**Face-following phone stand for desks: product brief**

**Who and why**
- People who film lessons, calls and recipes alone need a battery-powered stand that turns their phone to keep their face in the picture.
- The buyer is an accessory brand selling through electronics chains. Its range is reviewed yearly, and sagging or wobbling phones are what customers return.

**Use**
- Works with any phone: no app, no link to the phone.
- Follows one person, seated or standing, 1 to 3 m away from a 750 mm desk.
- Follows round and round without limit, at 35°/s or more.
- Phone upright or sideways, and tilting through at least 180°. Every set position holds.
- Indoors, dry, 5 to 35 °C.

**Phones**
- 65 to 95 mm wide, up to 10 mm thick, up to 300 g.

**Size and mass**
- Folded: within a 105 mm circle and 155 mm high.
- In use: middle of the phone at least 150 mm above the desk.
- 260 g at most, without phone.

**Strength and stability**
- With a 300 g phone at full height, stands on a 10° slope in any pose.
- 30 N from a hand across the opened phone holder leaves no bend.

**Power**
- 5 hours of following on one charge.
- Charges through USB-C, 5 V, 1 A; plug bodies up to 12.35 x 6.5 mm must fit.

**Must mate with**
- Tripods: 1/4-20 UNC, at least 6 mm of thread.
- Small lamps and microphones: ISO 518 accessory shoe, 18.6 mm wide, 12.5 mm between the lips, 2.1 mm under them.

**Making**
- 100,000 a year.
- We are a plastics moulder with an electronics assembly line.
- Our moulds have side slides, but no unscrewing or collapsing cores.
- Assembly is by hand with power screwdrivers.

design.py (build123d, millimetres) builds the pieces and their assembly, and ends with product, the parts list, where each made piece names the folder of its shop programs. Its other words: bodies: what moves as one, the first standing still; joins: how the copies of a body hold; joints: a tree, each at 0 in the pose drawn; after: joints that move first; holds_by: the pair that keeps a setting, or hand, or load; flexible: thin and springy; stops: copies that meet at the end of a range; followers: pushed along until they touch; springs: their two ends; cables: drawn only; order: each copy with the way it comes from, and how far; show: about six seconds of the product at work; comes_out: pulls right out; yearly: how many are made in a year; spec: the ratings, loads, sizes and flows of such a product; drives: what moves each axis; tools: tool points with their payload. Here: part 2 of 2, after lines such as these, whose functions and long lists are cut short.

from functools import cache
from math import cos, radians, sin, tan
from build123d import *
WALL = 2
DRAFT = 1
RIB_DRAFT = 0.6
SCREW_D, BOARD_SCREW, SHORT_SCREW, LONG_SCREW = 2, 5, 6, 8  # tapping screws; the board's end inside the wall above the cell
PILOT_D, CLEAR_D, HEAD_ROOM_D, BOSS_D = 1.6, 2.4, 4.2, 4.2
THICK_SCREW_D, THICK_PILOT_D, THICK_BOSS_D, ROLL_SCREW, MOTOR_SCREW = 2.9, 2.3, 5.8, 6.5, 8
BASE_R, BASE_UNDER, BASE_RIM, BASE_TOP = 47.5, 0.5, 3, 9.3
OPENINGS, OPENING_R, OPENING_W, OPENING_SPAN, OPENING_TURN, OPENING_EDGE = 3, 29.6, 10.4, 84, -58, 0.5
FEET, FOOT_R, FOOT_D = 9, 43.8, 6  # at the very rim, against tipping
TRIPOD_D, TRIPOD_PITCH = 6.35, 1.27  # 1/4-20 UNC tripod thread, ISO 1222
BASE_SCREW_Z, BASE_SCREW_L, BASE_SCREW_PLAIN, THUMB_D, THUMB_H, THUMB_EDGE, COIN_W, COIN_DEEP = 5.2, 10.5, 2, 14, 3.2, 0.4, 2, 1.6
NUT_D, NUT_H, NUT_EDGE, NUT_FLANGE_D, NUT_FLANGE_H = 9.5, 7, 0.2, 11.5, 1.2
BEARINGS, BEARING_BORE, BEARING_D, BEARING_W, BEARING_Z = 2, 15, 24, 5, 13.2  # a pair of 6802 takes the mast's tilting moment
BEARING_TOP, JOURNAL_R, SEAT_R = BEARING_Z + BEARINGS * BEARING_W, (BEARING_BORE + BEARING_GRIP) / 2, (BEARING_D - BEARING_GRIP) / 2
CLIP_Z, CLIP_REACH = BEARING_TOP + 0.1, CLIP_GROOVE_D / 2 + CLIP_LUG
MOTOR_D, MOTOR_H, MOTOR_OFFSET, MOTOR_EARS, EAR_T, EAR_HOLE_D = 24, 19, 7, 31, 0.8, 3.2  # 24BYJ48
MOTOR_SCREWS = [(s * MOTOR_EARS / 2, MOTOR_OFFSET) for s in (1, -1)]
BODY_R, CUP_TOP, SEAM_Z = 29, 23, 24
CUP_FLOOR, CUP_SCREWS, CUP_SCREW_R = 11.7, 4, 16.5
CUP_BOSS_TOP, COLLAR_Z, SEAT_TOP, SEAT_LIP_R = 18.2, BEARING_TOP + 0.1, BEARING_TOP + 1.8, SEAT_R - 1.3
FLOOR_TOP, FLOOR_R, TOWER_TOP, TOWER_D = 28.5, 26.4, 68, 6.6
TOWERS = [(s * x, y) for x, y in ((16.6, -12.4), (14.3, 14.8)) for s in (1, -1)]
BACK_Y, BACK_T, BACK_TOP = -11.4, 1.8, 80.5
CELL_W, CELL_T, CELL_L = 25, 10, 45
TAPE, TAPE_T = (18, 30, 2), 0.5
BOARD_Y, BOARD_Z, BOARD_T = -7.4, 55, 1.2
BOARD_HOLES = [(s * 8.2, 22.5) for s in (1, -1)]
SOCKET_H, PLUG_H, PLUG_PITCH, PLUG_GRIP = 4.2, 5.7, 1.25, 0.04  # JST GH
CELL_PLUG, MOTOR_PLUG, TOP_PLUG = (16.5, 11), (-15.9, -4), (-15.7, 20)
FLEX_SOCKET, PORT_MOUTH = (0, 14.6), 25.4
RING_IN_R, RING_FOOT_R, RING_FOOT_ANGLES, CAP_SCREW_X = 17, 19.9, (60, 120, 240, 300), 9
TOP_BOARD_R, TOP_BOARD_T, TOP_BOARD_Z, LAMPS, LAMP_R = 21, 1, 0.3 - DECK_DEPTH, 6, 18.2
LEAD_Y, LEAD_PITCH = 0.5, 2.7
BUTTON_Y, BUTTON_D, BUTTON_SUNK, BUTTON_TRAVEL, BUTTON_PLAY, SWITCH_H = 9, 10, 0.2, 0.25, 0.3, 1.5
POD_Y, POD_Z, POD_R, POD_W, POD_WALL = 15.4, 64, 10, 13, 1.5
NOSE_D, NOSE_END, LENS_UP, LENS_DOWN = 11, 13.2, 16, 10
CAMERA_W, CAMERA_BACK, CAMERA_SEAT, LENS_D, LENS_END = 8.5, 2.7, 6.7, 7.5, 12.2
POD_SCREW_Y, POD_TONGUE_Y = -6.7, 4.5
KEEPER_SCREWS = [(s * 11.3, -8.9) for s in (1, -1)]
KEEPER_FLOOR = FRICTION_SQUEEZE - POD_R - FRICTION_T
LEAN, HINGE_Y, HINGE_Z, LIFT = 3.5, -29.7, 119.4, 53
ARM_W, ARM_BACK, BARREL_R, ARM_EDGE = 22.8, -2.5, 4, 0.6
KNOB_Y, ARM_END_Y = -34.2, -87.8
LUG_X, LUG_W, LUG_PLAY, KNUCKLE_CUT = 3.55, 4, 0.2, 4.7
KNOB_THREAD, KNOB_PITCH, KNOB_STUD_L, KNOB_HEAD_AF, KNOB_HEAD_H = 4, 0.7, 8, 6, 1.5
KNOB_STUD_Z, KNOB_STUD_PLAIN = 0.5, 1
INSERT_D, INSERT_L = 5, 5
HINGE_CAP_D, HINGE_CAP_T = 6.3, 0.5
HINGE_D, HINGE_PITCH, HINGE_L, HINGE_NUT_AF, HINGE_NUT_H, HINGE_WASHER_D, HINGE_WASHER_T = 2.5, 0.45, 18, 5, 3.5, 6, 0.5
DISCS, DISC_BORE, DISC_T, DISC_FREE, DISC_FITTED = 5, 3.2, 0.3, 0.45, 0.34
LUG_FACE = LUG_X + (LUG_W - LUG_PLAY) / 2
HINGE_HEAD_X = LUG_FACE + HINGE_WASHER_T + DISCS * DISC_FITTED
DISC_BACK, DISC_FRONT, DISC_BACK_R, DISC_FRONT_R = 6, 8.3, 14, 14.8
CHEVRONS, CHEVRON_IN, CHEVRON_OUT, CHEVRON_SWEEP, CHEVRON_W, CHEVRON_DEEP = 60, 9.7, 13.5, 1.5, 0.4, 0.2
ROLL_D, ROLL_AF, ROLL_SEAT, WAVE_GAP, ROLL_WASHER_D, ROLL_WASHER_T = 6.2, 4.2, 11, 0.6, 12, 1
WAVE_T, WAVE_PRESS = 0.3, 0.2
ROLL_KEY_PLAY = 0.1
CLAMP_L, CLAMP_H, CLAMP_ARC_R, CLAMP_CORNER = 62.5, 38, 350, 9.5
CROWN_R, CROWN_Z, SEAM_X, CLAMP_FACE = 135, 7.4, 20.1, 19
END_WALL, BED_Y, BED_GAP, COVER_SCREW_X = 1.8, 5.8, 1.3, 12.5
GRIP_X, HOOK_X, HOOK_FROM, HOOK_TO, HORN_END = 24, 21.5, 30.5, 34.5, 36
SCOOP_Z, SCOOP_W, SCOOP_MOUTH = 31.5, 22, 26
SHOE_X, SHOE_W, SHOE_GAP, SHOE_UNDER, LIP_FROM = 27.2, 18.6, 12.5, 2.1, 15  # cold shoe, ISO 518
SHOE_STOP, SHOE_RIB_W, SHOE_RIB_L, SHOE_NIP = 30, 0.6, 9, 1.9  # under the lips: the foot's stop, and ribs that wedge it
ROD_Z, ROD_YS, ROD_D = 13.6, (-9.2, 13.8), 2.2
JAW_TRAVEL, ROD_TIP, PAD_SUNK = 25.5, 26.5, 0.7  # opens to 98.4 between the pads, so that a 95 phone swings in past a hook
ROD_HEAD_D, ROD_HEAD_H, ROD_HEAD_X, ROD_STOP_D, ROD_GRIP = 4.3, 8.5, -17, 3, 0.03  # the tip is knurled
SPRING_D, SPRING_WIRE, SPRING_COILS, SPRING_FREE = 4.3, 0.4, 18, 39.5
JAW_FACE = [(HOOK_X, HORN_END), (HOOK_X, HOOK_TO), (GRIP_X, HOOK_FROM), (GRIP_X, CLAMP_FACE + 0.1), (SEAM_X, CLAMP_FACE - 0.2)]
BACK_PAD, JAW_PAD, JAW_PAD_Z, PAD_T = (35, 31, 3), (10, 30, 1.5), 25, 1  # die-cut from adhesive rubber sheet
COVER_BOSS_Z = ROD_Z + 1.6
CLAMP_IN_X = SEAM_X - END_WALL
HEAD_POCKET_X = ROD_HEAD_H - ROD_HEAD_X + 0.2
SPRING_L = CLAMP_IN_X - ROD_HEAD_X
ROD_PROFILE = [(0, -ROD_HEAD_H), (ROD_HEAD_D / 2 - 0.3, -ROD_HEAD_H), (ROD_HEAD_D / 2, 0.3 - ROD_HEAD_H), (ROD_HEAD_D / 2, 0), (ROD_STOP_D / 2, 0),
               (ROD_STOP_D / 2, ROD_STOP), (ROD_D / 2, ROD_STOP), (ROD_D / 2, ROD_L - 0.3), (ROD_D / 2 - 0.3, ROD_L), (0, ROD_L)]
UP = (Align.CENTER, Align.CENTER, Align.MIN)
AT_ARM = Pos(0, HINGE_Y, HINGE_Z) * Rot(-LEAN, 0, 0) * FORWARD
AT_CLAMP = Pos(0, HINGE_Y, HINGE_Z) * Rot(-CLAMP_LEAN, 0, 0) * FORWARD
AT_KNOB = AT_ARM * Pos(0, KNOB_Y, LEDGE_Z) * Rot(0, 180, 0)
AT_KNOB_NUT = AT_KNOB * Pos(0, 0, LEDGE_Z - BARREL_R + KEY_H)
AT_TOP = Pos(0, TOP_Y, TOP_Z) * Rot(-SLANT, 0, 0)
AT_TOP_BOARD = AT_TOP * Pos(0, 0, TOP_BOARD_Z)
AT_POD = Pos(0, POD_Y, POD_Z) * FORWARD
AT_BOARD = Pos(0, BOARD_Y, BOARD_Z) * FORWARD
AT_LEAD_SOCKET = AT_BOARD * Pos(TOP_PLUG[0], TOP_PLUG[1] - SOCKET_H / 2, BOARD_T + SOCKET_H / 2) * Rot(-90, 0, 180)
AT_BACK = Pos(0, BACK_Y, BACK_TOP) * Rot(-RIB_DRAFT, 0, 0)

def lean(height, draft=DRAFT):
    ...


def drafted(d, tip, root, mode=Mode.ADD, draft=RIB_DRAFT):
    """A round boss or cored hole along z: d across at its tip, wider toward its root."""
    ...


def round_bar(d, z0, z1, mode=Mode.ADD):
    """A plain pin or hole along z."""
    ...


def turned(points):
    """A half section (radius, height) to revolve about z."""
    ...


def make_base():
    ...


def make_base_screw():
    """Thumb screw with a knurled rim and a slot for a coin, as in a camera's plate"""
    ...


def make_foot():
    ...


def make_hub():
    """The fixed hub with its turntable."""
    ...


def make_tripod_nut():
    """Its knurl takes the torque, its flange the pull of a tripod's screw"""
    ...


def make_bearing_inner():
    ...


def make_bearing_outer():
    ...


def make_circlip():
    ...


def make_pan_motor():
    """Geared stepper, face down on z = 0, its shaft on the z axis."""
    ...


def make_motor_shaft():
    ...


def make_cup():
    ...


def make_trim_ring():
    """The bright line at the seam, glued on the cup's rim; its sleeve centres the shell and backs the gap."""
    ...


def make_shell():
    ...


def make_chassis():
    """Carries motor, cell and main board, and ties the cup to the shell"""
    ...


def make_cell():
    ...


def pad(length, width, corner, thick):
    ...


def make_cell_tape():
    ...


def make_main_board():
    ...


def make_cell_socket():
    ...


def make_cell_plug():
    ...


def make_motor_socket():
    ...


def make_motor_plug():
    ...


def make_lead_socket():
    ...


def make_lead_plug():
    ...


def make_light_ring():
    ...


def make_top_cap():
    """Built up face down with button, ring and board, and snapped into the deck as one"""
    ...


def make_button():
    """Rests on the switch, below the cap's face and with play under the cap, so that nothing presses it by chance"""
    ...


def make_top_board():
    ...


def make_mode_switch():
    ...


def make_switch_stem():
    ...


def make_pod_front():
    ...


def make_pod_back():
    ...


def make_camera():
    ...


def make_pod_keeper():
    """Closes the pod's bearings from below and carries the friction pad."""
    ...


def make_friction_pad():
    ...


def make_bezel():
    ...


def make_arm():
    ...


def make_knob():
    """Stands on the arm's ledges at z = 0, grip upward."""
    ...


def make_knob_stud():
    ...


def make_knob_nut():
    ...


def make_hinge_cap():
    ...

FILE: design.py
# ================================================================ Swivel and clamp
def roll_key(play=0.0):
    with BuildSketch() as section:
        Circle((ROLL_D + play) / 2)
        Rectangle(ROLL_AF + play, 2 * ROLL_D, mode=Mode.INTERSECT)
    return section.sketch


def make_swivel_disc():
    middle, shoulder = (CHEVRON_IN + CHEVRON_OUT) / 2, ROLL_SEAT + WAVE_GAP
    with BuildPart() as disc:
        # The face is relieved so that only its rim rubs on the clamp
        revolve(turned([(0, DISC_BACK), (DISC_BACK_R, DISC_BACK), (DISC_FRONT_R, DISC_FRONT - 0.4), (DISC_FRONT_R, DISC_FRONT), (11, DISC_FRONT),
                        (10.8, DISC_FRONT - 0.2), (ROLL_D / 2, DISC_FRONT - 0.2), (ROLL_D / 2 - 0.03, shoulder), (0, shoulder)]), Axis.Z)
        with BuildSketch(Plane.XY.offset(DISC_BACK)):
            with PolarLocations(0, CHEVRONS):
                Polygon((CHEVRON_IN, -CHEVRON_SWEEP), (middle, 0), (CHEVRON_OUT, -CHEVRON_SWEEP - 0.2), (CHEVRON_OUT, CHEVRON_W - CHEVRON_SWEEP - 0.2),
                        (middle, CHEVRON_W), (CHEVRON_IN, CHEVRON_W - CHEVRON_SWEEP), align=None)
            with BuildSketch():
                Circle(CHEVRON_OUT + CHEVRON_W / 2)
                Circle(CHEVRON_OUT - CHEVRON_W / 2, mode=Mode.SUBTRACT)
        extrude(amount=CHEVRON_DEEP, mode=Mode.SUBTRACT)
        with BuildPart() as lugs:
            with BuildSketch(Plane.YZ):
                Circle(BARREL_R)
                Polygon((-BARREL_R, 0), (BARREL_R, 0), (BARREL_R + 0.1, DISC_BACK + 0.5), (-BARREL_R - 0.1, DISC_BACK + 0.5), align=None)
                Circle(HINGE_D / 2 + 0.05, mode=Mode.SUBTRACT)
            extrude(amount=ARM_W / 2, both=True)
            # The faces that the drafted lugs rub on are square to the axis, so that the hinge holds alike at every angle
            with BuildSketch(Plane.XY.offset(DISC_FRONT)):
                with Locations((LUG_X, 0), (-LUG_X, 0)):
                    Rectangle(LUG_W - LUG_PLAY + 2 * lean(DISC_FRONT, RIB_DRAFT), 3 * BARREL_R)
            extrude(amount=-DISC_FRONT - BARREL_R - 1, taper=RIB_DRAFT, mode=Mode.INTERSECT)
        # Flats for the roll washer and the hole for its screw
        extrude(Pos(0, 0, shoulder) * roll_key(-0.06), ROLL_WASHER_T - 0.1)
        round_bar(THICK_PILOT_D, DISC_BACK - 1, shoulder + ROLL_WASHER_T, Mode.SUBTRACT)
    return disc.part


def make_wave_washer():
    r, rise = ROLL_WASHER_D / 2, WAVE_GAP + WAVE_PRESS - WAVE_T
    with BuildPart() as washer:
        with BuildSketch(Plane.XZ):
            with BuildLine():
                for z in (0, WAVE_T):
                    ThreePointArc((-r - 0.1, z + rise), (0, z), (r + 0.1, z + rise))
                for x in (-r - 0.1, r + 0.1):
                    Line((x, rise), (x, rise + WAVE_T))
            make_face()
        extrude(amount=2 * r, both=True)
        Cylinder(r, r, mode=Mode.INTERSECT)
        Hole(ROLL_D / 2 + 0.1)
    return washer.part


def make_roll_washer():
    with BuildPart() as washer:
        Cylinder(ROLL_WASHER_D / 2, ROLL_WASHER_T, align=UP)
        extrude(roll_key(ROLL_KEY_PLAY), ROLL_WASHER_T, mode=Mode.SUBTRACT)
    return washer.part


def clamp_outline(inset=0.0, length=CLAMP_L, corner=CLAMP_CORNER):
    with BuildSketch() as outline:
        Rectangle(length, 2 * CLAMP_H)
        for side in (1, -1):
            with Locations((0, side * (CLAMP_H / 2 - CLAMP_ARC_R))):
                Circle(CLAMP_ARC_R - inset, mode=Mode.INTERSECT)
        if corner:
            fillet(outline.vertices(), corner)
    return outline.sketch


@cache
def crown():
    """The ball whose skin is the back of the clamp."""
    with BuildPart() as ball:
        with Locations((0, 0, CROWN_Z + CROWN_R)):
            Sphere(CROWN_R, rotation=(90, 90, 0))
    return ball.part


def clamp_half(outside, floor):
    """Housing or cover: a tray that opens on the plane of the rods, with troughs for their heads and springs. Each trough is open at the head's end,
    where spring and rod go in after the cover is on."""
    way = 1 if outside > ROD_Z else -1
    with BuildPart() as half:
        extrude(Pos(0, 0, ROD_Z) * clamp_outline(0, 2 * SEAM_X, 0.4), outside - ROD_Z, taper=RIB_DRAFT)
        with BuildSketch(Plane.XY.offset(ROD_Z)):
            Rectangle(2 * CLAMP_IN_X, 2 * ROD_YS[1] + ROD_HEAD_D + 0.3)
        extrude(amount=way * BED_GAP, mode=Mode.SUBTRACT)
        with BuildSketch(Plane.XY.offset(ROD_Z + way * BED_GAP)):
            Rectangle(2 * CLAMP_IN_X, 2 * BED_Y)
            Circle(ROLL_WASHER_D / 2 + 0.3)
        extrude(amount=floor - ROD_Z - way * BED_GAP, mode=Mode.SUBTRACT)
        for side in (1, -1):
            for y in ROD_YS:
                with Locations(Pos(0, side * y, ROD_Z) * Rot(0, 90 * side, 0)):
                    round_bar(ROD_HEAD_D + 0.25, -SEAM_X - 1, CLAMP_IN_X, Mode.SUBTRACT)
                    round_bar(ROD_D + 0.2, 0, SEAM_X + 1, Mode.SUBTRACT)
    return half.part


def make_clamp_housing():
    with BuildPart() as housing:
        add(clamp_half(DISC_FRONT, ROLL_SEAT))
        add(crown(), mode=Mode.INTERSECT)
        round_bar(ROLL_D + 0.2, DISC_FRONT, ROLL_SEAT, Mode.SUBTRACT)
        with Locations((COVER_SCREW_X, 0), (-COVER_SCREW_X, 0)):
            drafted(BOSS_D, COVER_BOSS_Z, ROLL_SEAT - 0.2, draft=DRAFT)
            round_bar(PILOT_D, COVER_BOSS_Z, ROLL_SEAT - 1, Mode.SUBTRACT)
    return housing.part


def make_clamp_cover():
    floor = CLAMP_FACE - END_WALL
    with BuildPart() as cover:
        add(clamp_half(CLAMP_FACE, floor))
        with Locations((COVER_SCREW_X, 0), (-COVER_SCREW_X, 0)):
            drafted(HEAD_ROOM_D + 2.4, COVER_BOSS_Z - 1, floor + 0.2, draft=DRAFT)
            drafted(BOSS_D + 0.15, COVER_BOSS_Z, COVER_BOSS_Z - 1, Mode.SUBTRACT, 10)
            drafted(HEAD_ROOM_D, COVER_BOSS_Z + 1.6, CLAMP_FACE, Mode.SUBTRACT, DRAFT)
            round_bar(CLEAR_D, ROD_Z, CLAMP_FACE, Mode.SUBTRACT)
    return cover.part


@cache
def shoe_slot(back=0):
    """The cold shoe's channel, open to the rear; it ends under the lips at the foot's stop."""
    nip, clear = SHOE_X + SHOE_NIP, SHOE_X + SHOE_UNDER + 0.2
    with BuildPart() as slot:
        with BuildSketch(Plane.XY.offset(SHOE_STOP)):
            with Locations((SHOE_X + SHOE_UNDER / 2, 0)):
                Rectangle(SHOE_UNDER, SHOE_W)
        extrude(amount=back - SHOE_STOP, taper=-0.55)
        for side in (1, -1):
            with BuildSketch(Plane.XZ.offset(side * (SHOE_W + SHOE_GAP) / 4)):
                Polygon((nip, SHOE_STOP), (clear, SHOE_STOP - SHOE_RIB_L), (clear, SHOE_STOP), align=None)
            extrude(amount=SHOE_RIB_W / 2, both=True, mode=Mode.SUBTRACT)
    return slot.part


def make_jaw():
    end = CLAMP_L / 2 + 1
    with BuildPart() as jaw:
        extrude(clamp_outline(), HORN_END + 1)
        add(crown(), mode=Mode.INTERSECT)
        fillet([e for e in jaw.edges() if e.bounding_box().max.Z < ROD_Z], 0.5)
        with BuildSketch(Plane.XZ):
            Polygon((SEAM_X, 0), (end, 0), (end, HORN_END - 0.6), *JAW_FACE, align=None)
        extrude(amount=CLAMP_H, both=True, mode=Mode.INTERSECT)
        # Scoop between the horns
        for x, less in ((HOOK_X - 1, 0.25), (end, 0)):
            flank = [(SCOOP_W / 2 - less, SCOOP_Z + less), (SCOOP_W / 2 + 0.2 - less, SCOOP_Z + 1.5), (SCOOP_MOUTH / 2 - less, HORN_END + 0.2)]
            with BuildSketch(Plane.YZ.offset(x)):
                Polygon(*flank, *[(-y, z) for y, z in reversed(flank)], align=None)
        loft(mode=Mode.SUBTRACT)
        # Cold shoe
        add(shoe_slot(), mode=Mode.SUBTRACT)
        with BuildSketch(Plane.YZ.offset(SHOE_X + 1)):
            Rectangle(SHOE_W + 0.1, 2 * LIP_FROM)
        extrude(amount=end - SHOE_X, taper=-DRAFT, mode=Mode.SUBTRACT)
        with BuildSketch(Plane.YZ.offset(SHOE_X)):
            Rectangle(SHOE_GAP, 2 * HORN_END)
        extrude(amount=end - SHOE_X, taper=-DRAFT, mode=Mode.SUBTRACT)
        # Coring of the foot and, behind the pad, of the corners
        with BuildSketch(Plane.YZ.offset(SEAM_X)):
            with Locations((-0.4, ROD_Z + 1)):
                RectangleRounded(12, 5.2, 1)
        extrude(amount=SHOE_X - WALL - SEAM_X, taper=DRAFT, mode=Mode.SUBTRACT)
        # Pockets for the heads of the other jaw's rods, whose floors drive those rods home when the two jaws are pressed on
        with Locations(*[Pos(0, -y, ROD_Z) * Rot(0, 90, 0) for y in ROD_YS]):
            drafted(ROD_HEAD_D + 0.3, HEAD_POCKET_X - 0.5, SEAM_X - 1, Mode.SUBTRACT)
            drafted(ROD_HEAD_D - 0.7, HEAD_POCKET_X, HEAD_POCKET_X - 0.5, Mode.SUBTRACT, 45)
        with BuildSketch(Plane.YZ.offset(GRIP_X)):
            with Locations((0, JAW_PAD_Z)):
                RectangleRounded(JAW_PAD[1] + 0.3, JAW_PAD[0] + 0.3, 1.6)
        extrude(amount=PAD_SUNK, mode=Mode.SUBTRACT)
        with BuildSketch(Plane.YZ.offset(GRIP_X)):
            with Locations(*[(s * 12.4, JAW_PAD_Z) for s in (1, -1)]):
                RectangleRounded(3.4, 8.4, 1)
        extrude(amount=3.6, taper=DRAFT, mode=Mode.SUBTRACT)
        with Locations(*[Pos(0, y, ROD_Z) * Rot(0, 90, 0) for y in ROD_YS]):
            round_bar(ROD_D - ROD_GRIP, SEAM_X - 1, end, Mode.SUBTRACT)
            drafted(ROD_D - ROD_GRIP, SEAM_X + 0.4, SEAM_X - 0.1, Mode.SUBTRACT, 35)
    return jaw.part


def make_guide_rod():
    """Its head guides it and bears on the spring at z = 0; its shoulder ends the jaw's travel"""
    with BuildPart() as rod:
        revolve(turned(ROD_PROFILE), Axis.Z)
    return rod.part


def make_jaw_spring():
    with BuildPart() as spring:
        Cylinder(SPRING_D / 2, SPRING_L, align=UP)
        Hole(SPRING_D / 2 - SPRING_WIRE)
    return spring.part


def make_back_pad():
    return pad(*BACK_PAD, PAD_T)


def make_jaw_pad():
    return pad(*JAW_PAD, PAD_T)


# ================================================================ Standard parts
def pan_head_screw(d, length, head_d, head_h, point):
    with BuildPart() as screw:
        tip = (0.1 * d, 0.8 * d) if point else (0.38 * d, 0.12 * d)
        revolve(turned([(0, -length), (tip[0], -length), (d / 2, tip[1] - length), (d / 2, 0), (head_d / 2, 0), (head_d / 2, 0.55 * head_h),
                        (head_d / 3, head_h), (0, head_h)]), Axis.Z)
        with BuildSketch(Plane.XY.offset(head_h)):
            Rectangle(0.55 * head_d, 0.13 * head_d)
            Rectangle(0.13 * head_d, 0.55 * head_d)
        extrude(amount=-0.55 * head_h, mode=Mode.SUBTRACT)
    return screw.part


def make_board_screw():
    return pan_head_screw(SCREW_D, BOARD_SCREW, 3.8, 1.66, True)


def make_short_screw():
    return pan_head_screw(SCREW_D, SHORT_SCREW, 3.8, 1.66, True)


def make_long_screw():
    return pan_head_screw(SCREW_D, LONG_SCREW, 3.8, 1.66, True)


def make_roll_screw():
    return pan_head_screw(THICK_SCREW_D, ROLL_SCREW, 5.5, 2.4, True)


def make_motor_screw():
    return pan_head_screw(THICK_SCREW_D, MOTOR_SCREW, 5.5, 2.4, True)


def make_hinge_screw():
    return pan_head_screw(HINGE_D, HINGE_L, 5, 2.1, False)


def make_hinge_nut():
    with BuildPart() as nut:
        with BuildSketch():
            RegularPolygon(HINGE_NUT_AF / 2, 6, major_radius=False, rotation=30)
        extrude(amount=HINGE_NUT_H - 1.2)
        drafted(HINGE_NUT_AF - 0.6, HINGE_NUT_H, HINGE_NUT_H - 1.2, draft=10)
        Hole(HINGE_D / 2)
    return nut.part


def make_hinge_washer():
    with BuildPart() as washer:
        Cylinder(HINGE_WASHER_D / 2, HINGE_WASHER_T, align=UP)
        Hole(HINGE_D / 2 + 0.1)
    return washer.part


def make_disc_spring():
    inner, outer, half = DISC_BORE / 2, HINGE_WASHER_D / 2, DISC_FREE / 2
    with BuildPart() as disc:
        revolve(turned([(outer, -half), (outer, DISC_T - half), (inner, half), (inner, half - DISC_T)]), Axis.Z)
    return disc.part


if __name__ == "__main__":
    motor_screw, board_screw, short_screw, long_screw = make_motor_screw(), make_board_screw(), make_short_screw(), make_long_screw()
    foot, jaw, jaw_pad = make_foot(), make_jaw(), make_jaw_pad()
    rod, spring, disc_spring = make_guide_rod(), make_jaw_spring(), make_disc_spring()
    inner_ring, outer_ring = make_bearing_inner(), make_bearing_outer()
    upward = Rot(180, 0, 0)
    at_jaws = [AT_CLAMP, AT_CLAMP * Rot(0, 0, 180)]
    at_rods = [at * Pos(ROD_HEAD_X, y, ROD_Z) * Rot(0, 90, 0) for at in at_jaws for y in ROD_YS]
    at_cell_plug, at_motor_plug = (AT_BOARD * Pos(x, y, BOARD_T) for x, y in (CELL_PLUG, MOTOR_PLUG))
    at_bearings = [Pos(0, 0, BEARING_Z + k * BEARING_W) for k in range(BEARINGS)]
    at_washer = AT_ARM * Pos(LUG_FACE, 0) * Rot(0, 90, 0)
    at_switch = AT_TOP_BOARD * Pos(0, BUTTON_Y, TOP_BOARD_T)
    at_keeper = Pos(0, POD_Y, POD_Z)
    assembly = Compound(children=[
        Location() * make_base(),  # Base-1
        Pos(0, 0, BASE_SCREW_Z) * make_base_screw(),  # Base screw-1
        *[at * foot for at in PolarLocations(FOOT_R, FEET, OPENING_TURN)],  # Foot
        Location() * make_hub(),  # Hub-1
        Pos(0, 0, BASE_TOP) * make_tripod_nut(),  # Tripod nut-1
        *[at * inner_ring for at in at_bearings],  # Bearing inner ring
        *[at * outer_ring for at in at_bearings],  # Bearing outer ring
        Pos(0, 0, CLIP_Z) * make_circlip(),  # Circlip-1
        Pos(0, 0, FLOOR_TOP) * make_pan_motor(),  # Pan motor-1
        Pos(0, 0, FLOOR_TOP) * make_motor_shaft(),  # Motor shaft-1
        Location() * make_cup(),  # Cup-1
        Pos(0, 0, CUP_TOP) * make_trim_ring(),  # Trim ring-1
        Location() * make_shell(),  # Shell-1
        Location() * make_chassis(),  # Chassis-1
        AT_BACK * Pos(0, -TAPE_T, FLOOR_TOP - BACK_TOP + 0.02) * make_cell(),  # Cell-1
        AT_BACK * Pos(0, 0, FLOOR_TOP - BACK_TOP + CELL_L / 2) * Rot(90, 0, 0) * make_cell_tape(),  # Cell tape-1
        AT_BOARD * make_main_board(),  # Main board-1
        at_cell_plug * make_cell_socket(),  # Cell socket-1
        at_cell_plug * Pos(0, 0, 1) * make_cell_plug(),  # Cell plug-1
        at_motor_plug * make_motor_socket(),  # Motor socket-1
        at_motor_plug * Pos(0, 0, 1) * make_motor_plug(),  # Motor plug-1
        AT_LEAD_SOCKET * make_lead_socket(),  # Lead socket-1
        AT_LEAD_SOCKET * Pos(0, 0, 1) * make_lead_plug(),  # Lead plug-1
        AT_TOP * make_light_ring(),  # Light ring-1
        AT_TOP * make_top_cap(),  # Top cap-1
        AT_TOP * Pos(0, BUTTON_Y) * make_button(),  # Button-1
        AT_TOP_BOARD * make_top_board(),  # Top board-1
        at_switch * make_mode_switch(),  # Mode switch-1
        at_switch * make_switch_stem(),  # Switch stem-1
        AT_POD * make_pod_front(),  # Pod front-1
        AT_POD * make_pod_back(),  # Pod back-1
        AT_POD * make_camera(),  # Camera-1
        at_keeper * make_pod_keeper(),  # Pod keeper-1
        at_keeper * Pos(0, 0, KEEPER_FLOOR) * make_friction_pad(),  # Friction pad-1
        AT_POD * make_bezel(),  # Bezel-1
        AT_ARM * make_arm(),  # Arm-1
        AT_KNOB * make_knob(),  # Knob-1
        AT_KNOB * Pos(0, 0, KNOB_STUD_Z) * upward * make_knob_stud(),  # Knob stud-1
        AT_KNOB_NUT * make_knob_nut(),  # Knob nut-1
        AT_ARM * Pos(HINGE_HEAD_X, 0) * Rot(0, 90, 0) * make_hinge_screw(),  # Hinge screw-1
        at_washer * make_hinge_washer(),  # Hinge washer-1
        *[at_washer * Pos(0, 0, HINGE_WASHER_T + (k + 0.5) * DISC_FITTED) * Rot(180 * k, 0, 0) * disc_spring for k in range(DISCS)],  # Disc spring
        AT_ARM * Pos(-LUG_FACE, 0) * Rot(0, -90, 0) * make_hinge_nut(),  # Hinge nut-1
        AT_ARM * Pos(HINGE_CAP_T - ARM_W / 2, 0) * Rot(0, -90, 0) * make_hinge_cap(),  # Hinge cap-1
        AT_CLAMP * make_swivel_disc(),  # Swivel disc-1
        AT_CLAMP * Pos(0, 0, ROLL_SEAT) * make_wave_washer(),  # Wave washer-1
        AT_CLAMP * Pos(0, 0, ROLL_SEAT + WAVE_GAP) * make_roll_washer(),  # Roll washer-1
        AT_CLAMP * Pos(0, 0, ROLL_SEAT + WAVE_GAP + ROLL_WASHER_T) * make_roll_screw(),  # Roll screw-1
        AT_CLAMP * make_clamp_housing(),  # Clamp housing-1
        AT_CLAMP * make_clamp_cover(),  # Clamp cover-1
        AT_CLAMP * Pos(0, 0, CLAMP_FACE) * make_back_pad(),  # Back pad-1
        *[at * jaw for at in at_jaws],  # Jaw
        *[at * Pos(GRIP_X + PAD_SUNK, 0, JAW_PAD_Z) * Rot(0, -90, 0) * jaw_pad for at in at_jaws],  # Jaw pad
        *[at * rod for at in at_rods],  # Guide rod
        *[at * spring for at in at_rods],  # Jaw spring
        *[Pos(x, y, FLOOR_TOP + EAR_T) * motor_screw for x, y in MOTOR_SCREWS],  # Motor screw
        *[AT_BOARD * Pos(x, y, BOARD_T) * board_screw for x, y in BOARD_HOLES],  # Board screw
        *[AT_TOP_BOARD * Pos(s * CAP_SCREW_X, 0) * upward * board_screw for s in (1, -1)],  # Board screw
        *[at_keeper * Pos(x, y, -1.6) * upward * short_screw for x, y in KEEPER_SCREWS],  # Short screw
        AT_POD * Pos(0, POD_SCREW_Y, -1.6) * upward * short_screw,  # Short screw
        *[AT_CLAMP * Pos(s * COVER_SCREW_X, 0, COVER_BOSS_Z + 1.6) * short_screw for s in (1, -1)],  # Short screw
        *[Pos(x, y, TOWER_TOP - WALL) * upward * long_screw for x, y in TOWERS],  # Long screw
        *[at * Pos(0, 0, CUP_BOSS_TOP - WALL) * upward * long_screw for at in PolarLocations(CUP_SCREW_R, CUP_SCREWS)],  # Long screw
    ])


def way(frame, direction=(0, 0, 1)):
    return [round(v, 5) for v in (frame * Pos(*direction)).position - frame.position]


def spot(frame, *place):
    return [round(v, 3) for v in (frame * Pos(*place)).position]


def copies(name, first, last):
    return [f"{name}-{k}" for k in range(first, last + 1)]


def put(names, source=None, travel=20):
    names = [names] if isinstance(names, str) else names
    return {"put": names, "from": source, "travel": travel} if source else {"put": names}


def cores(colours, *stations):
    """The wires of a flat lead in the body. A station is its middle, its heading, and the step from one wire to the next."""
    return [{"d": WIRE_D, "finish": f"{colour} plastic",
             "through": [["body", [round(v + (k - (len(colours) - 1) / 2) * s, 2) for v, s in zip(middle, step)], heading] for middle, heading, step in stations]}
            for k, colour in enumerate(colours)]


def at_plug(place):
    return spot(AT_BOARD, *place, BOARD_T + 1 + PLUG_H), REAR, (-PLUG_PITCH, 0, 0)


def made(folder, material="ABS", finish="#232325 plastic", **more):
    return {"folder": folder, "material": material, "finish": finish, **more}


ABOVE, BELOW, FRONT, REAR, LEFT, RIGHT = [0, 0, 1], [0, 0, -1], [0, 1, 0], [0, -1, 0], [-1, 0, 0], [1, 0, 0]
ARM_UP, ARM_REAR, CLAMP_FRONT = way(AT_ARM, (0, 1, 0)), way(AT_ARM, (0, 0, -1)), way(AT_CLAMP)
TOP_UP, TOP_DOWN = way(AT_TOP), way(AT_TOP, (0, 0, -1))
HINGE, TILT_DOWN, TILT_UP = [0, HINGE_Y, HINGE_Z], -9.5, 191
WIRE_D = 0.7
JAWS = [("left jaw", 1, LEFT, RIGHT), ("right jaw", 2, RIGHT, LEFT)]
BEARING = {"bought": "BEARING 6802"}
MOTOR = {"bought": "geared stepper motor 24BYJ48, 64:1 gearbox, four phases of 20 ohm, five wires, 3.3 V", "material": "mild steel S235"}
SWITCH = {"bought": "tactile switch 5.2 x 5.2 x 1.5, 3.4 N", "material": "PA6"}
SOCKETS, PLUGS = ([f"{lead} {end}-1" for lead in ("Cell", "Motor", "Lead")] for end in ("socket", "plug"))
INNER_RINGS, OUTER_RINGS = (copies(f"Bearing {ring} ring", 1, BEARINGS) for ring in ("inner", "outer"))
DISC_SPRINGS = copies("Disc spring", 1, DISCS)
CONNECTOR = {"material": "PA6", "finish": "ivory plastic", "grams": 0.15}

product = {
    "name": "AI face-tracking phone gimbal",
    "yearly": 100000,
    "pieces": {
        "Base": made("base"),
        "Base screw": made("base_screw", "cold-heading steel C10C", "nickel",
                           threads=[{"male": True, "d": TRIPOD_D, "pitch": TRIPOD_PITCH, "from": [0, 0, BASE_SCREW_PLAIN], "to": [0, 0, BASE_SCREW_L]}]),
        "Foot": made("foot", "rubber EPDM", "black rubber"),
        "Hub": made("hub", "acetal (POM)"),
        "Tripod nut": made("tripod_nut", "brass C360", "brass",
                           threads=[{"male": False, "d": TRIPOD_D, "pitch": TRIPOD_PITCH, "from": [0, 0, 0], "to": [0, 0, NUT_H]}]),
        "Bearing inner ring": BEARING,
        "Bearing outer ring": BEARING,
        "Circlip": {"bought": "circlip DIN 471 15x1", "material": "spring steel", "finish": "blackened steel", "grams": 0.7, "flexible": True},
        "Pan motor": {**MOTOR, "finish": "zinc steel", "grams": 29},
        "Motor shaft": {**MOTOR, "finish": "brass", "grams": 2},
        "Cup": made("cup"),
        "Trim ring": made("trim_ring", finish="chrome"),
        "Shell": made("shell"),
        "Chassis": made("chassis"),
        "Cell": {"bought": "lithium polymer cell 102545, 3.7 V 1.2 Ah, with protection circuit and thermistor", "finish": "aluminium", "grams": 23},
        "Cell tape": made("cell_tape", "foam", "grey foam"),
        "Main board": made("main_board", "FR4", "green"),
        "Cell socket": {"bought": "JST GH socket, 3 ways, 1 A", **CONNECTOR},
        "Cell plug": {"bought": "JST GH plug, 3 ways, 1 A", **CONNECTOR},
        "Motor socket": {"bought": "JST GH socket, 5 ways, 1 A", **CONNECTOR},
        "Motor plug": {"bought": "JST GH plug, 5 ways, 1 A", **CONNECTOR},
        "Lead socket": {"bought": "JST GH socket, side entry, 4 ways, 1 A", **CONNECTOR},
        "Lead plug": {"bought": "JST GH plug, 4 ways, 1 A", **CONNECTOR},
        "Light ring": made("light_ring", "PC", "#d7e6a0 plastic"),
        "Top cap": made("top_cap"),
        "Button": made("button"),
        "Top board": made("top_board", "FR4", "white"),
        "Mode switch": {**SWITCH, "finish": "stainless steel", "grams": 0.05},
        "Switch stem": {**SWITCH, "finish": "brass"},
        "Pod front": made("pod_front"),
        "Pod back": made("pod_back"),
        "Camera": {"bought": "camera module OV2640, 2 MP, 105 degree lens, with 24-way flex 50 long", "finish": "#101828 plastic", "grams": 1.5},
        "Pod keeper": made("pod_keeper"),
        "Friction pad": made("friction_pad", "foam", "black foam"),
        "Bezel": made("bezel"),
        "Arm": made("arm"),
        "Knob": made("knob"),
        "Knob stud": made("knob_stud", "cold-heading steel C10C", "nickel",
                          threads=[{"male": True, "d": KNOB_THREAD, "pitch": KNOB_PITCH, "from": [0, 0, KNOB_STUD_PLAIN], "to": [0, 0, KNOB_STUD_L]}]),
        "Knob nut": {"bought": f"INSERT M{KNOB_THREAD}x{INSERT_L}"},
        "Hinge screw": {"bought": f"ISO7045 M{HINGE_D}x{HINGE_L}"},
        "Hinge washer": {"bought": f"ISO7089 M{HINGE_D}"},
        "Disc spring": {"bought": "disc spring 6 x 3.2 x 0.3, free height 0.45, 120 N at 0.34", "material": "spring steel", "finish": "blackened steel",
                        "grams": 0.05, "flexible": True},
        "Hinge nut": {"bought": "nylon-insert lock nut M2.5, 5 across flats, 3.5 high", "material": "cold-heading steel C10C", "finish": "zinc steel",
                      "grams": 0.3, "threads": [{"male": False, "d": HINGE_D, "pitch": HINGE_PITCH, "from": [0, 0, 0], "to": [0, 0, HINGE_NUT_H]}]},
        "Hinge cap": made("hinge_cap"),
        "Swivel disc": made("swivel_disc"),
        "Wave washer": {"bought": "light wave spring washer 6.4 x 12 x 0.3, free height 1.1, 36 N at 0.6", "material": "spring steel",
                        "finish": "blackened steel", "grams": 0.2, "flexible": True},
        "Roll washer": made("roll_washer", "steel DC01", "zinc steel"),
        "Roll screw": {"bought": f"TAPPING {THICK_SCREW_D}x{ROLL_SCREW}"},
        "Clamp housing": made("clamp_housing"),
        "Clamp cover": made("clamp_cover"),
        "Back pad": made("back_pad", "rubber EPDM", "black rubber"),
        "Jaw": made("jaw"),
        "Jaw pad": made("jaw_pad", "rubber EPDM", "black rubber"),
        "Guide rod": made("guide_rod", "bolt steel 23MnB4", "nickel"),
        "Jaw spring": made("jaw_spring", "spring steel", "steel"),
        "Motor screw": {"bought": f"TAPPING {THICK_SCREW_D}x{MOTOR_SCREW}"},
        "Board screw": {"bought": f"TAPPING {SCREW_D}x{BOARD_SCREW}"},
        "Short screw": {"bought": f"TAPPING {SCREW_D}x{SHORT_SCREW}"},
        "Long screw": {"bought": f"TAPPING {SCREW_D}x{LONG_SCREW}"},
    },
    "bodies": {
        # The base comes off with its thumb screw, and frees the tripod nut
        "base": ["Base-1", "Base screw-1", *copies("Foot", 1, FEET), "Hub-1", "Tripod nut-1", *INNER_RINGS, "Circlip-1", "Motor shaft-1"],
        "body": ["Shell-1", "Cup-1", "Trim ring-1", "Chassis-1", *OUTER_RINGS, "Pan motor-1", "Cell-1", "Cell tape-1", "Main board-1",
                 *SOCKETS, *PLUGS, "Light ring-1", "Top cap-1", "Top board-1",
                 "Mode switch-1", "Pod keeper-1", "Friction pad-1", "Bezel-1", "Knob nut-1",
                 *copies("Motor screw", 1, 2), *copies("Board screw", 1, 4), *copies("Short screw", 1, 2), *copies("Long screw", 1, 8)],
        "button": ["Button-1"],
        "switch stem": ["Switch stem-1"],
        "lens pod": ["Pod front-1", "Pod back-1", "Camera-1", "Short screw-3"],
        "knob": ["Knob-1", "Knob stud-1"],
        "arm": ["Arm-1", "Hinge screw-1", *DISC_SPRINGS, "Hinge washer-1", "Hinge nut-1", "Hinge cap-1"],
        "swivel": ["Swivel disc-1", "Wave washer-1", "Roll washer-1", "Roll screw-1"],
        "clamp": ["Clamp housing-1", "Clamp cover-1", "Back pad-1", *copies("Short screw", 4, 5), *copies("Jaw spring", 1, 4)],
        **{name: [f"Jaw-{k}", f"Jaw pad-{k}", *copies("Guide rod", 2 * k - 1, 2 * k)] for name, k, _, _ in JAWS},
    },

    "joins": [
        ["Hub-1", "Tripod nut-1", "overmould"], ["Knob-1", "Knob stud-1", "overmould"], ["Knob nut-1", "Shell-1", "press"],
        *[[foot, "Base-1", "glue"] for foot in copies("Foot", 1, FEET)],
        *[[ring, "Hub-1", "press"] for ring in INNER_RINGS], *[[ring, "Cup-1", "press"] for ring in OUTER_RINGS],
        ["Circlip-1", "Hub-1", "snap"], ["Top cap-1", "Shell-1", "snap"], ["Trim ring-1", "Cup-1", "glue"],
        ["Cell tape-1", "Chassis-1", "glue"], ["Cell-1", "Cell tape-1", "glue"], ["Friction pad-1", "Pod keeper-1", "glue"], ["Bezel-1", "Shell-1", "glue"],
        *[[name, "Main board-1", "solder"] for name in SOCKETS], ["Mode switch-1", "Top board-1", "solder"],
        *[[*pair, "press"] for pair in zip(PLUGS, SOCKETS)],
        ["Hinge cap-1", "Arm-1", "glue"], ["Back pad-1", "Clamp cover-1", "glue"],
        *[[f"Jaw pad-{k}", f"Jaw-{k}", "glue"] for k in (1, 2)], *[[f"Guide rod-{k}", f"Jaw-{(k + 1) // 2}", "press"] for k in (1, 2, 3, 4)],
    ],
    "joints": [
        {"name": "pan", "type": "hinge", "on": "base", "moves": "body", "at": [0, 0, (BEARING_Z + BEARING_TOP) / 2], "axis": ABOVE},
        {"name": "knob", "type": "screw", "on": "body", "moves": "knob", "at": spot(AT_KNOB, 0, 0, -3), "axis": ARM_REAR, "pitch": KNOB_PITCH,
         "range": [0, 9 * 360], "comes_out": True, "holds_by": ["Knob-1", "Arm-1"]},
        {"name": "lift", "type": "slide", "on": "body", "moves": "arm", "at": spot(AT_ARM, 0, KNOB_Y, BARREL_R), "axis": ARM_UP, "range": [0, LIFT],
         "after": {"knob": 180}, "holds_by": ["Knob-1", "Arm-1"]},
        # Tilt and roll have their whole range with the arm raised; the knob is loosened only to raise it
        {"name": "tilt", "type": "hinge", "on": "arm", "moves": "swivel", "at": HINGE, "axis": RIGHT, "range": [TILT_DOWN, TILT_UP],
         "after": {"knob": 180, "lift": LIFT}, "holds_by": ["Hinge washer-1", "Swivel disc-1"]},
        {"name": "roll", "type": "hinge", "on": "swivel", "moves": "clamp", "at": spot(AT_CLAMP, 0, 0, DISC_FRONT + 1), "axis": CLAMP_FRONT,
         "after": {"knob": 180, "lift": LIFT}, "holds_by": ["Wave washer-1", "Clamp housing-1"]},
        *[{"name": name, "type": "slide", "on": "clamp", "moves": name, "at": spot(AT_CLAMP, -out[0] * SEAM_X, 0, ROD_Z), "axis": out, "range": [0, JAW_TRAVEL]}
          for name, _, out, _ in JAWS],
        {"name": "lens tilt", "type": "hinge", "on": "body", "moves": "lens pod", "at": [0, POD_Y, POD_Z], "axis": RIGHT, "range": [-LENS_DOWN, LENS_UP],
         "holds_by": ["Friction pad-1", "Pod front-1"]},
        {"name": "button", "type": "slide", "on": "body", "moves": "button", "at": spot(AT_TOP, 0, BUTTON_Y, 0), "axis": TOP_DOWN,
         "range": [-BUTTON_PLAY, BUTTON_TRAVEL], "holds_by": "hand"},
        {"name": "switch", "type": "slide", "on": "body", "moves": "switch stem", "at": spot(AT_TOP_BOARD, 0, BUTTON_Y, TOP_BOARD_T + 0.6), "axis": TOP_DOWN,
         "range": [0, BUTTON_TRAVEL]},
    ],
    "followers": [{"joint": "switch", "between": ["Switch stem-1", "Button-1"], "toward": -1}],
    "stops": [
        *[{"joint": "lift", "at": at, "between": ["Arm-1", "Shell-1"]} for at in (0, LIFT)],
        *[{"joint": "tilt", "at": at, "between": ["Swivel disc-1", "Arm-1"]} for at in (TILT_DOWN, TILT_UP)],
        *[{"joint": "lens tilt", "at": at, "between": ["Pod front-1", "Bezel-1"]} for at in (-LENS_DOWN, LENS_UP)],
        *[{"joint": name, "at": 0, "between": [f"Jaw-{k}", "Clamp housing-1"]} for name, k, _, _ in JAWS],
        *[{"joint": name, "at": JAW_TRAVEL, "between": [f"Guide rod-{2 * k}", "Clamp housing-1"]} for name, k, _, _ in JAWS],
        {"joint": "button", "at": -BUTTON_PLAY, "between": ["Button-1", "Top cap-1"]},
    ],
    "springs": [{"copy": f"Jaw spring-{2 * k - 1 + n}", "from": ["clamp", spot(AT_CLAMP, -out[0] * CLAMP_IN_X, -out[0] * y, ROD_Z)],
                 "to": [name, spot(AT_CLAMP, -out[0] * ROD_HEAD_X, -out[0] * y, ROD_Z)]} for name, k, out, _ in JAWS for n, y in enumerate(ROD_YS)],
    "drives": [{"joint": "pan", "by": ["Pan motor-1", "Motor shaft-1"], "rated": 0.03, "peak": 0.04, "speed": 42}],
    "tools": [{"on": "Back pad-1", "at": spot(AT_CLAMP, 0, 0, CLAMP_FACE + PAD_T), "payload_kg": 0.3}],
    # Rails: VBUS 5 V 1 A from the USB-C socket feeds the charger (0.3 A), its red lamp beside the port (lit while charging, also when switched off) and
    # the system; VBAT 3.7 V, 0.7 A at most, from the cell feeds it otherwise. VSW, behind the power latch, feeds the ring light (0.03 A in one colour,
    # 0.09 A in white) and a 3.3 V 2 A step-down converter. That feeds the vision processor (0.11 A), the camera with its 2.8 V and 1.2 V regulators
    # (0.04 A) and the stepper (0.165 A a phase; 0.25 A in half steps, which is 0.8 W from cell or USB alike; its coils are off at rest).
    # Tracking, with the motor running a quarter of the time, takes 0.24 A from the cell, a steady spin 0.42 A. A thermistor beside the motor's can tells
    # the processor to pause the motor at 55 C.
    # Cell: three-wire lead (plus, thermistor, minus) to J2. Pan motor: four low-side MOSFETs through a five-wire lead from J3; it has no brake and no encoder,
    # the camera closes the loop. Ring light and mode button: four-wire lead to J4; a long press drops the latch and so cuts the drive.
    # Camera: 24-way flex to J5. All of them turn with the body, so no wire crosses the pan joint. J4 and J5 face up under the deck's hatch: flex (50) and
    # lead (60) are plugged from above, in sight, when the chassis is fast in the shell. The flex is drawn by its thickness
    "cables": [
        *cores(("red", "white", "black"), ([-5, -17, FLOOR_TOP + CELL_L], ABOVE, (-1.2, 0, 0)), ([-6, -11, 82], FRONT, (-0.9, 0, 0)),
               ([-9, -4, 81.9], [-0.6, 0.8, -0.2], (-0.7, -0.55, 0)), ([-15, 2.2, 77], [-0.5, 0.5, -0.7], (-0.7, -0.55, 0)),
               ([-17, 5.5, 71], BELOW, (-1, 0, 0)), at_plug(CELL_PLUG)),
        *cores(("blue", "pink", "yellow", "orange", "red"), ([6.5, 20.8, 42], RIGHT, (0, 0, 0.8)), ([13, 21, 43], [0.95, -0.25, 0.2], (0, 0, 0.8)),
               ([18.4, 17.3, 45], [0.65, -0.7, 0.3], (0, 0, 0.85)), ([19, 9, 49], [-0.3, -0.9, 0.3], (-0.6, 0.3, 0.6)), at_plug(MOTOR_PLUG)),
        *cores(("red", "white", "green", "black"), (spot(AT_TOP_BOARD, 0, LEAD_Y, 0), TOP_DOWN, (LEAD_PITCH, 0, 0)),
               ([5, -0.6, 80], [0.7, 0.3, -0.65], (1.1, 0, 0.9)), ([10.5, 1.6, 74], [0.3, 0.1, -0.95], (0.85, 0, 0.2)), ([13, 2.4, 66], BELOW, (0.8, 0, 0)),
               ([16.8, 2.4, 62.2], RIGHT, (0, 0, 0.8)), ([20.6, 2.4, 66], ABOVE, (-0.8, 0, 0)), ([17, 1.6, 77], [-0.25, -0.1, 0.95], (-0.9, 0, 0)),
               ([15.7, -1.5, 82.2], REAR, (-1.1, 0, 0)), (spot(AT_LEAD_SOCKET, 0, 0, 1 + PLUG_H), BELOW, (-PLUG_PITCH, 0, 0))),
        {"d": 0.3, "finish": "#b86a1e plastic", "through": [
            ["lens pod", spot(AT_POD, 0, 3.5, CAMERA_BACK), REAR], ["lens pod", spot(AT_POD, 0, 8.8, -2), [0, -0.7, 0.7]],
            ["body", [0, 6, 75], REAR], ["body", [0, 3, 72], BELOW], ["body", [0, 1, 69], REAR],
            ["body", [0, -1, 72], ABOVE], ["body", [0, -1, 75.5], ABOVE], ["body", [0, -3.1, 77.5], REAR],
            ["body", spot(AT_BOARD, 0, FLEX_SOCKET[1] + 4.4, BOARD_T + 1), BELOW]]},
    ],
    "order": [
        {"group": "top board", "steps": [put("Top board-1"), put(["Mode switch-1", "Switch stem-1"], TOP_UP)]},
        {"group": "top", "steps": [put("Top cap-1"), put("Button-1", TOP_DOWN), put("Light ring-1", TOP_DOWN), put("@top board", TOP_DOWN),
                                   put(copies("Board screw", 3, 4), TOP_DOWN)]},
        {"group": "pod", "steps": [put("Pod front-1"), put("Camera-1", REAR), put("Pod back-1", REAR), put("Short screw-3", REAR)]},
        {"group": "keeper", "steps": [put("Pod keeper-1"), put("Friction pad-1", ABOVE)]},
        {"group": "main board", "steps": [put("Main board-1"), put(SOCKETS, FRONT)]},
        {"group": "chassis", "steps": [
            put("Chassis-1"), put(["Pan motor-1", "Motor shaft-1"], ABOVE, 65), put(copies("Motor screw", 1, 2), ABOVE, 65),
            put("Cell tape-1", REAR), put("Cell-1", way(AT_BACK), 60),
            {"put": ["@main board"], "path": [[0, 0, 19], [0, 4, 0], [0, 0, 40]]}, put(copies("Board screw", 1, 2), FRONT),
            put(["Cell plug-1", "Motor plug-1"], FRONT, 6)]},
        {"group": "hub", "steps": [put("Tripod nut-1"), put("Hub-1", ABOVE)]},
        {"group": "cup", "steps": [put("Cup-1"), *[put(list(rings), ABOVE) for rings in zip(OUTER_RINGS, INNER_RINGS)], put("@hub", BELOW),
                                   put("Circlip-1", ABOVE), put("Trim ring-1", ABOVE)]},
        {"group": "base", "steps": [put("Base-1"), put(copies("Foot", 1, FEET), BELOW)]},
        {"group": "knob", "steps": [put("Knob stud-1"), put("Knob-1", ARM_REAR)]},
        *[{"group": name, "steps": [put(f"Jaw-{k}"), put(f"Jaw pad-{k}", back)]} for name, k, _, back in JAWS],
        # The springs go into the closed housing at their free length; pressing the jaws on is what preloads them
        {"group": "clamp", "steps": [
            put("Swivel disc-1"), put("Clamp housing-1", CLAMP_FRONT), put("Wave washer-1", CLAMP_FRONT), put("Roll washer-1", CLAMP_FRONT),
            put("Roll screw-1", CLAMP_FRONT), put("Clamp cover-1", CLAMP_FRONT, 30), put(copies("Short screw", 4, 5), CLAMP_FRONT, 30),
            put("Back pad-1", CLAMP_FRONT),
            *[put(copies(piece, 2 * k - 1, 2 * k), back, 55) for _, k, _, back in JAWS for piece in ("Jaw spring", "Guide rod")],
            *[put(f"@{name}", out) for name, _, out, _ in JAWS]]},
        {"group": "hinge screw", "steps": [put("Hinge screw-1"), *[put(disc, RIGHT) for disc in reversed(DISC_SPRINGS)], put("Hinge washer-1", RIGHT)]},
        {"group": "arm", "steps": [put("Arm-1"), put("@clamp", CLAMP_FRONT), put("Hinge nut-1", RIGHT), put("@hinge screw", LEFT, 30),
                                   put("Hinge cap-1", RIGHT)]},
        put("Shell-1"), put("Knob nut-1", ARM_REAR), {"put": ["@pod"], "path": [[0, 0, -2], [0, -5, 0], [0, 0, -55]]},
        put("@keeper", BELOW, 45), put(copies("Short screw", 1, 2), BELOW, 50), put("Bezel-1", FRONT),
        # The flex's tail is led up through the hatch before the chassis goes in, and into its socket after it
        put("@chassis", BELOW, 65), put(copies("Long screw", 1, 4), BELOW, 60), put("@cup", BELOW), put(copies("Long screw", 5, 8), BELOW),
        put("Lead plug-1", ABOVE, 25), put("@top", TOP_UP), put("@arm", ARM_REAR, 70), put("@knob", ARM_REAR),
        put("@base", BELOW), put("Base screw-1", BELOW),
    ],
    "show": [
        {"move": {"knob": 180}, "seconds": 0.3},
        {"move": {"lift": LIFT}, "seconds": 0.8},
        {"move": {"knob": 0, "left jaw": 14, "right jaw": 14}, "seconds": 0.5},
        {"move": {"roll": 90, "tilt": 15, "lens tilt": 12}, "seconds": 0.9},
        {"light": True, "seconds": 0.3},
        {"move": {"pan": 125}, "seconds": 3, "steady": True},
        {"move": {"pan": 100}, "seconds": 1},
    ],
    # Watts and hours are those of tracking; a steady spin takes 1.6 W and lasts over 2 hours
    "spec": {"size": [95, 95, None], "grams": 230, "volts": 3.7, "watts": 0.9, "run_hours": 5, "mates": [["Tripod nut-1", "1/4-20"]],
             "loads": [{"on": "Back pad-1", "newtons": 3, "way": BELOW, "at": spot(AT_CLAMP, 0, 0, CLAMP_FACE + 5)}]},
}
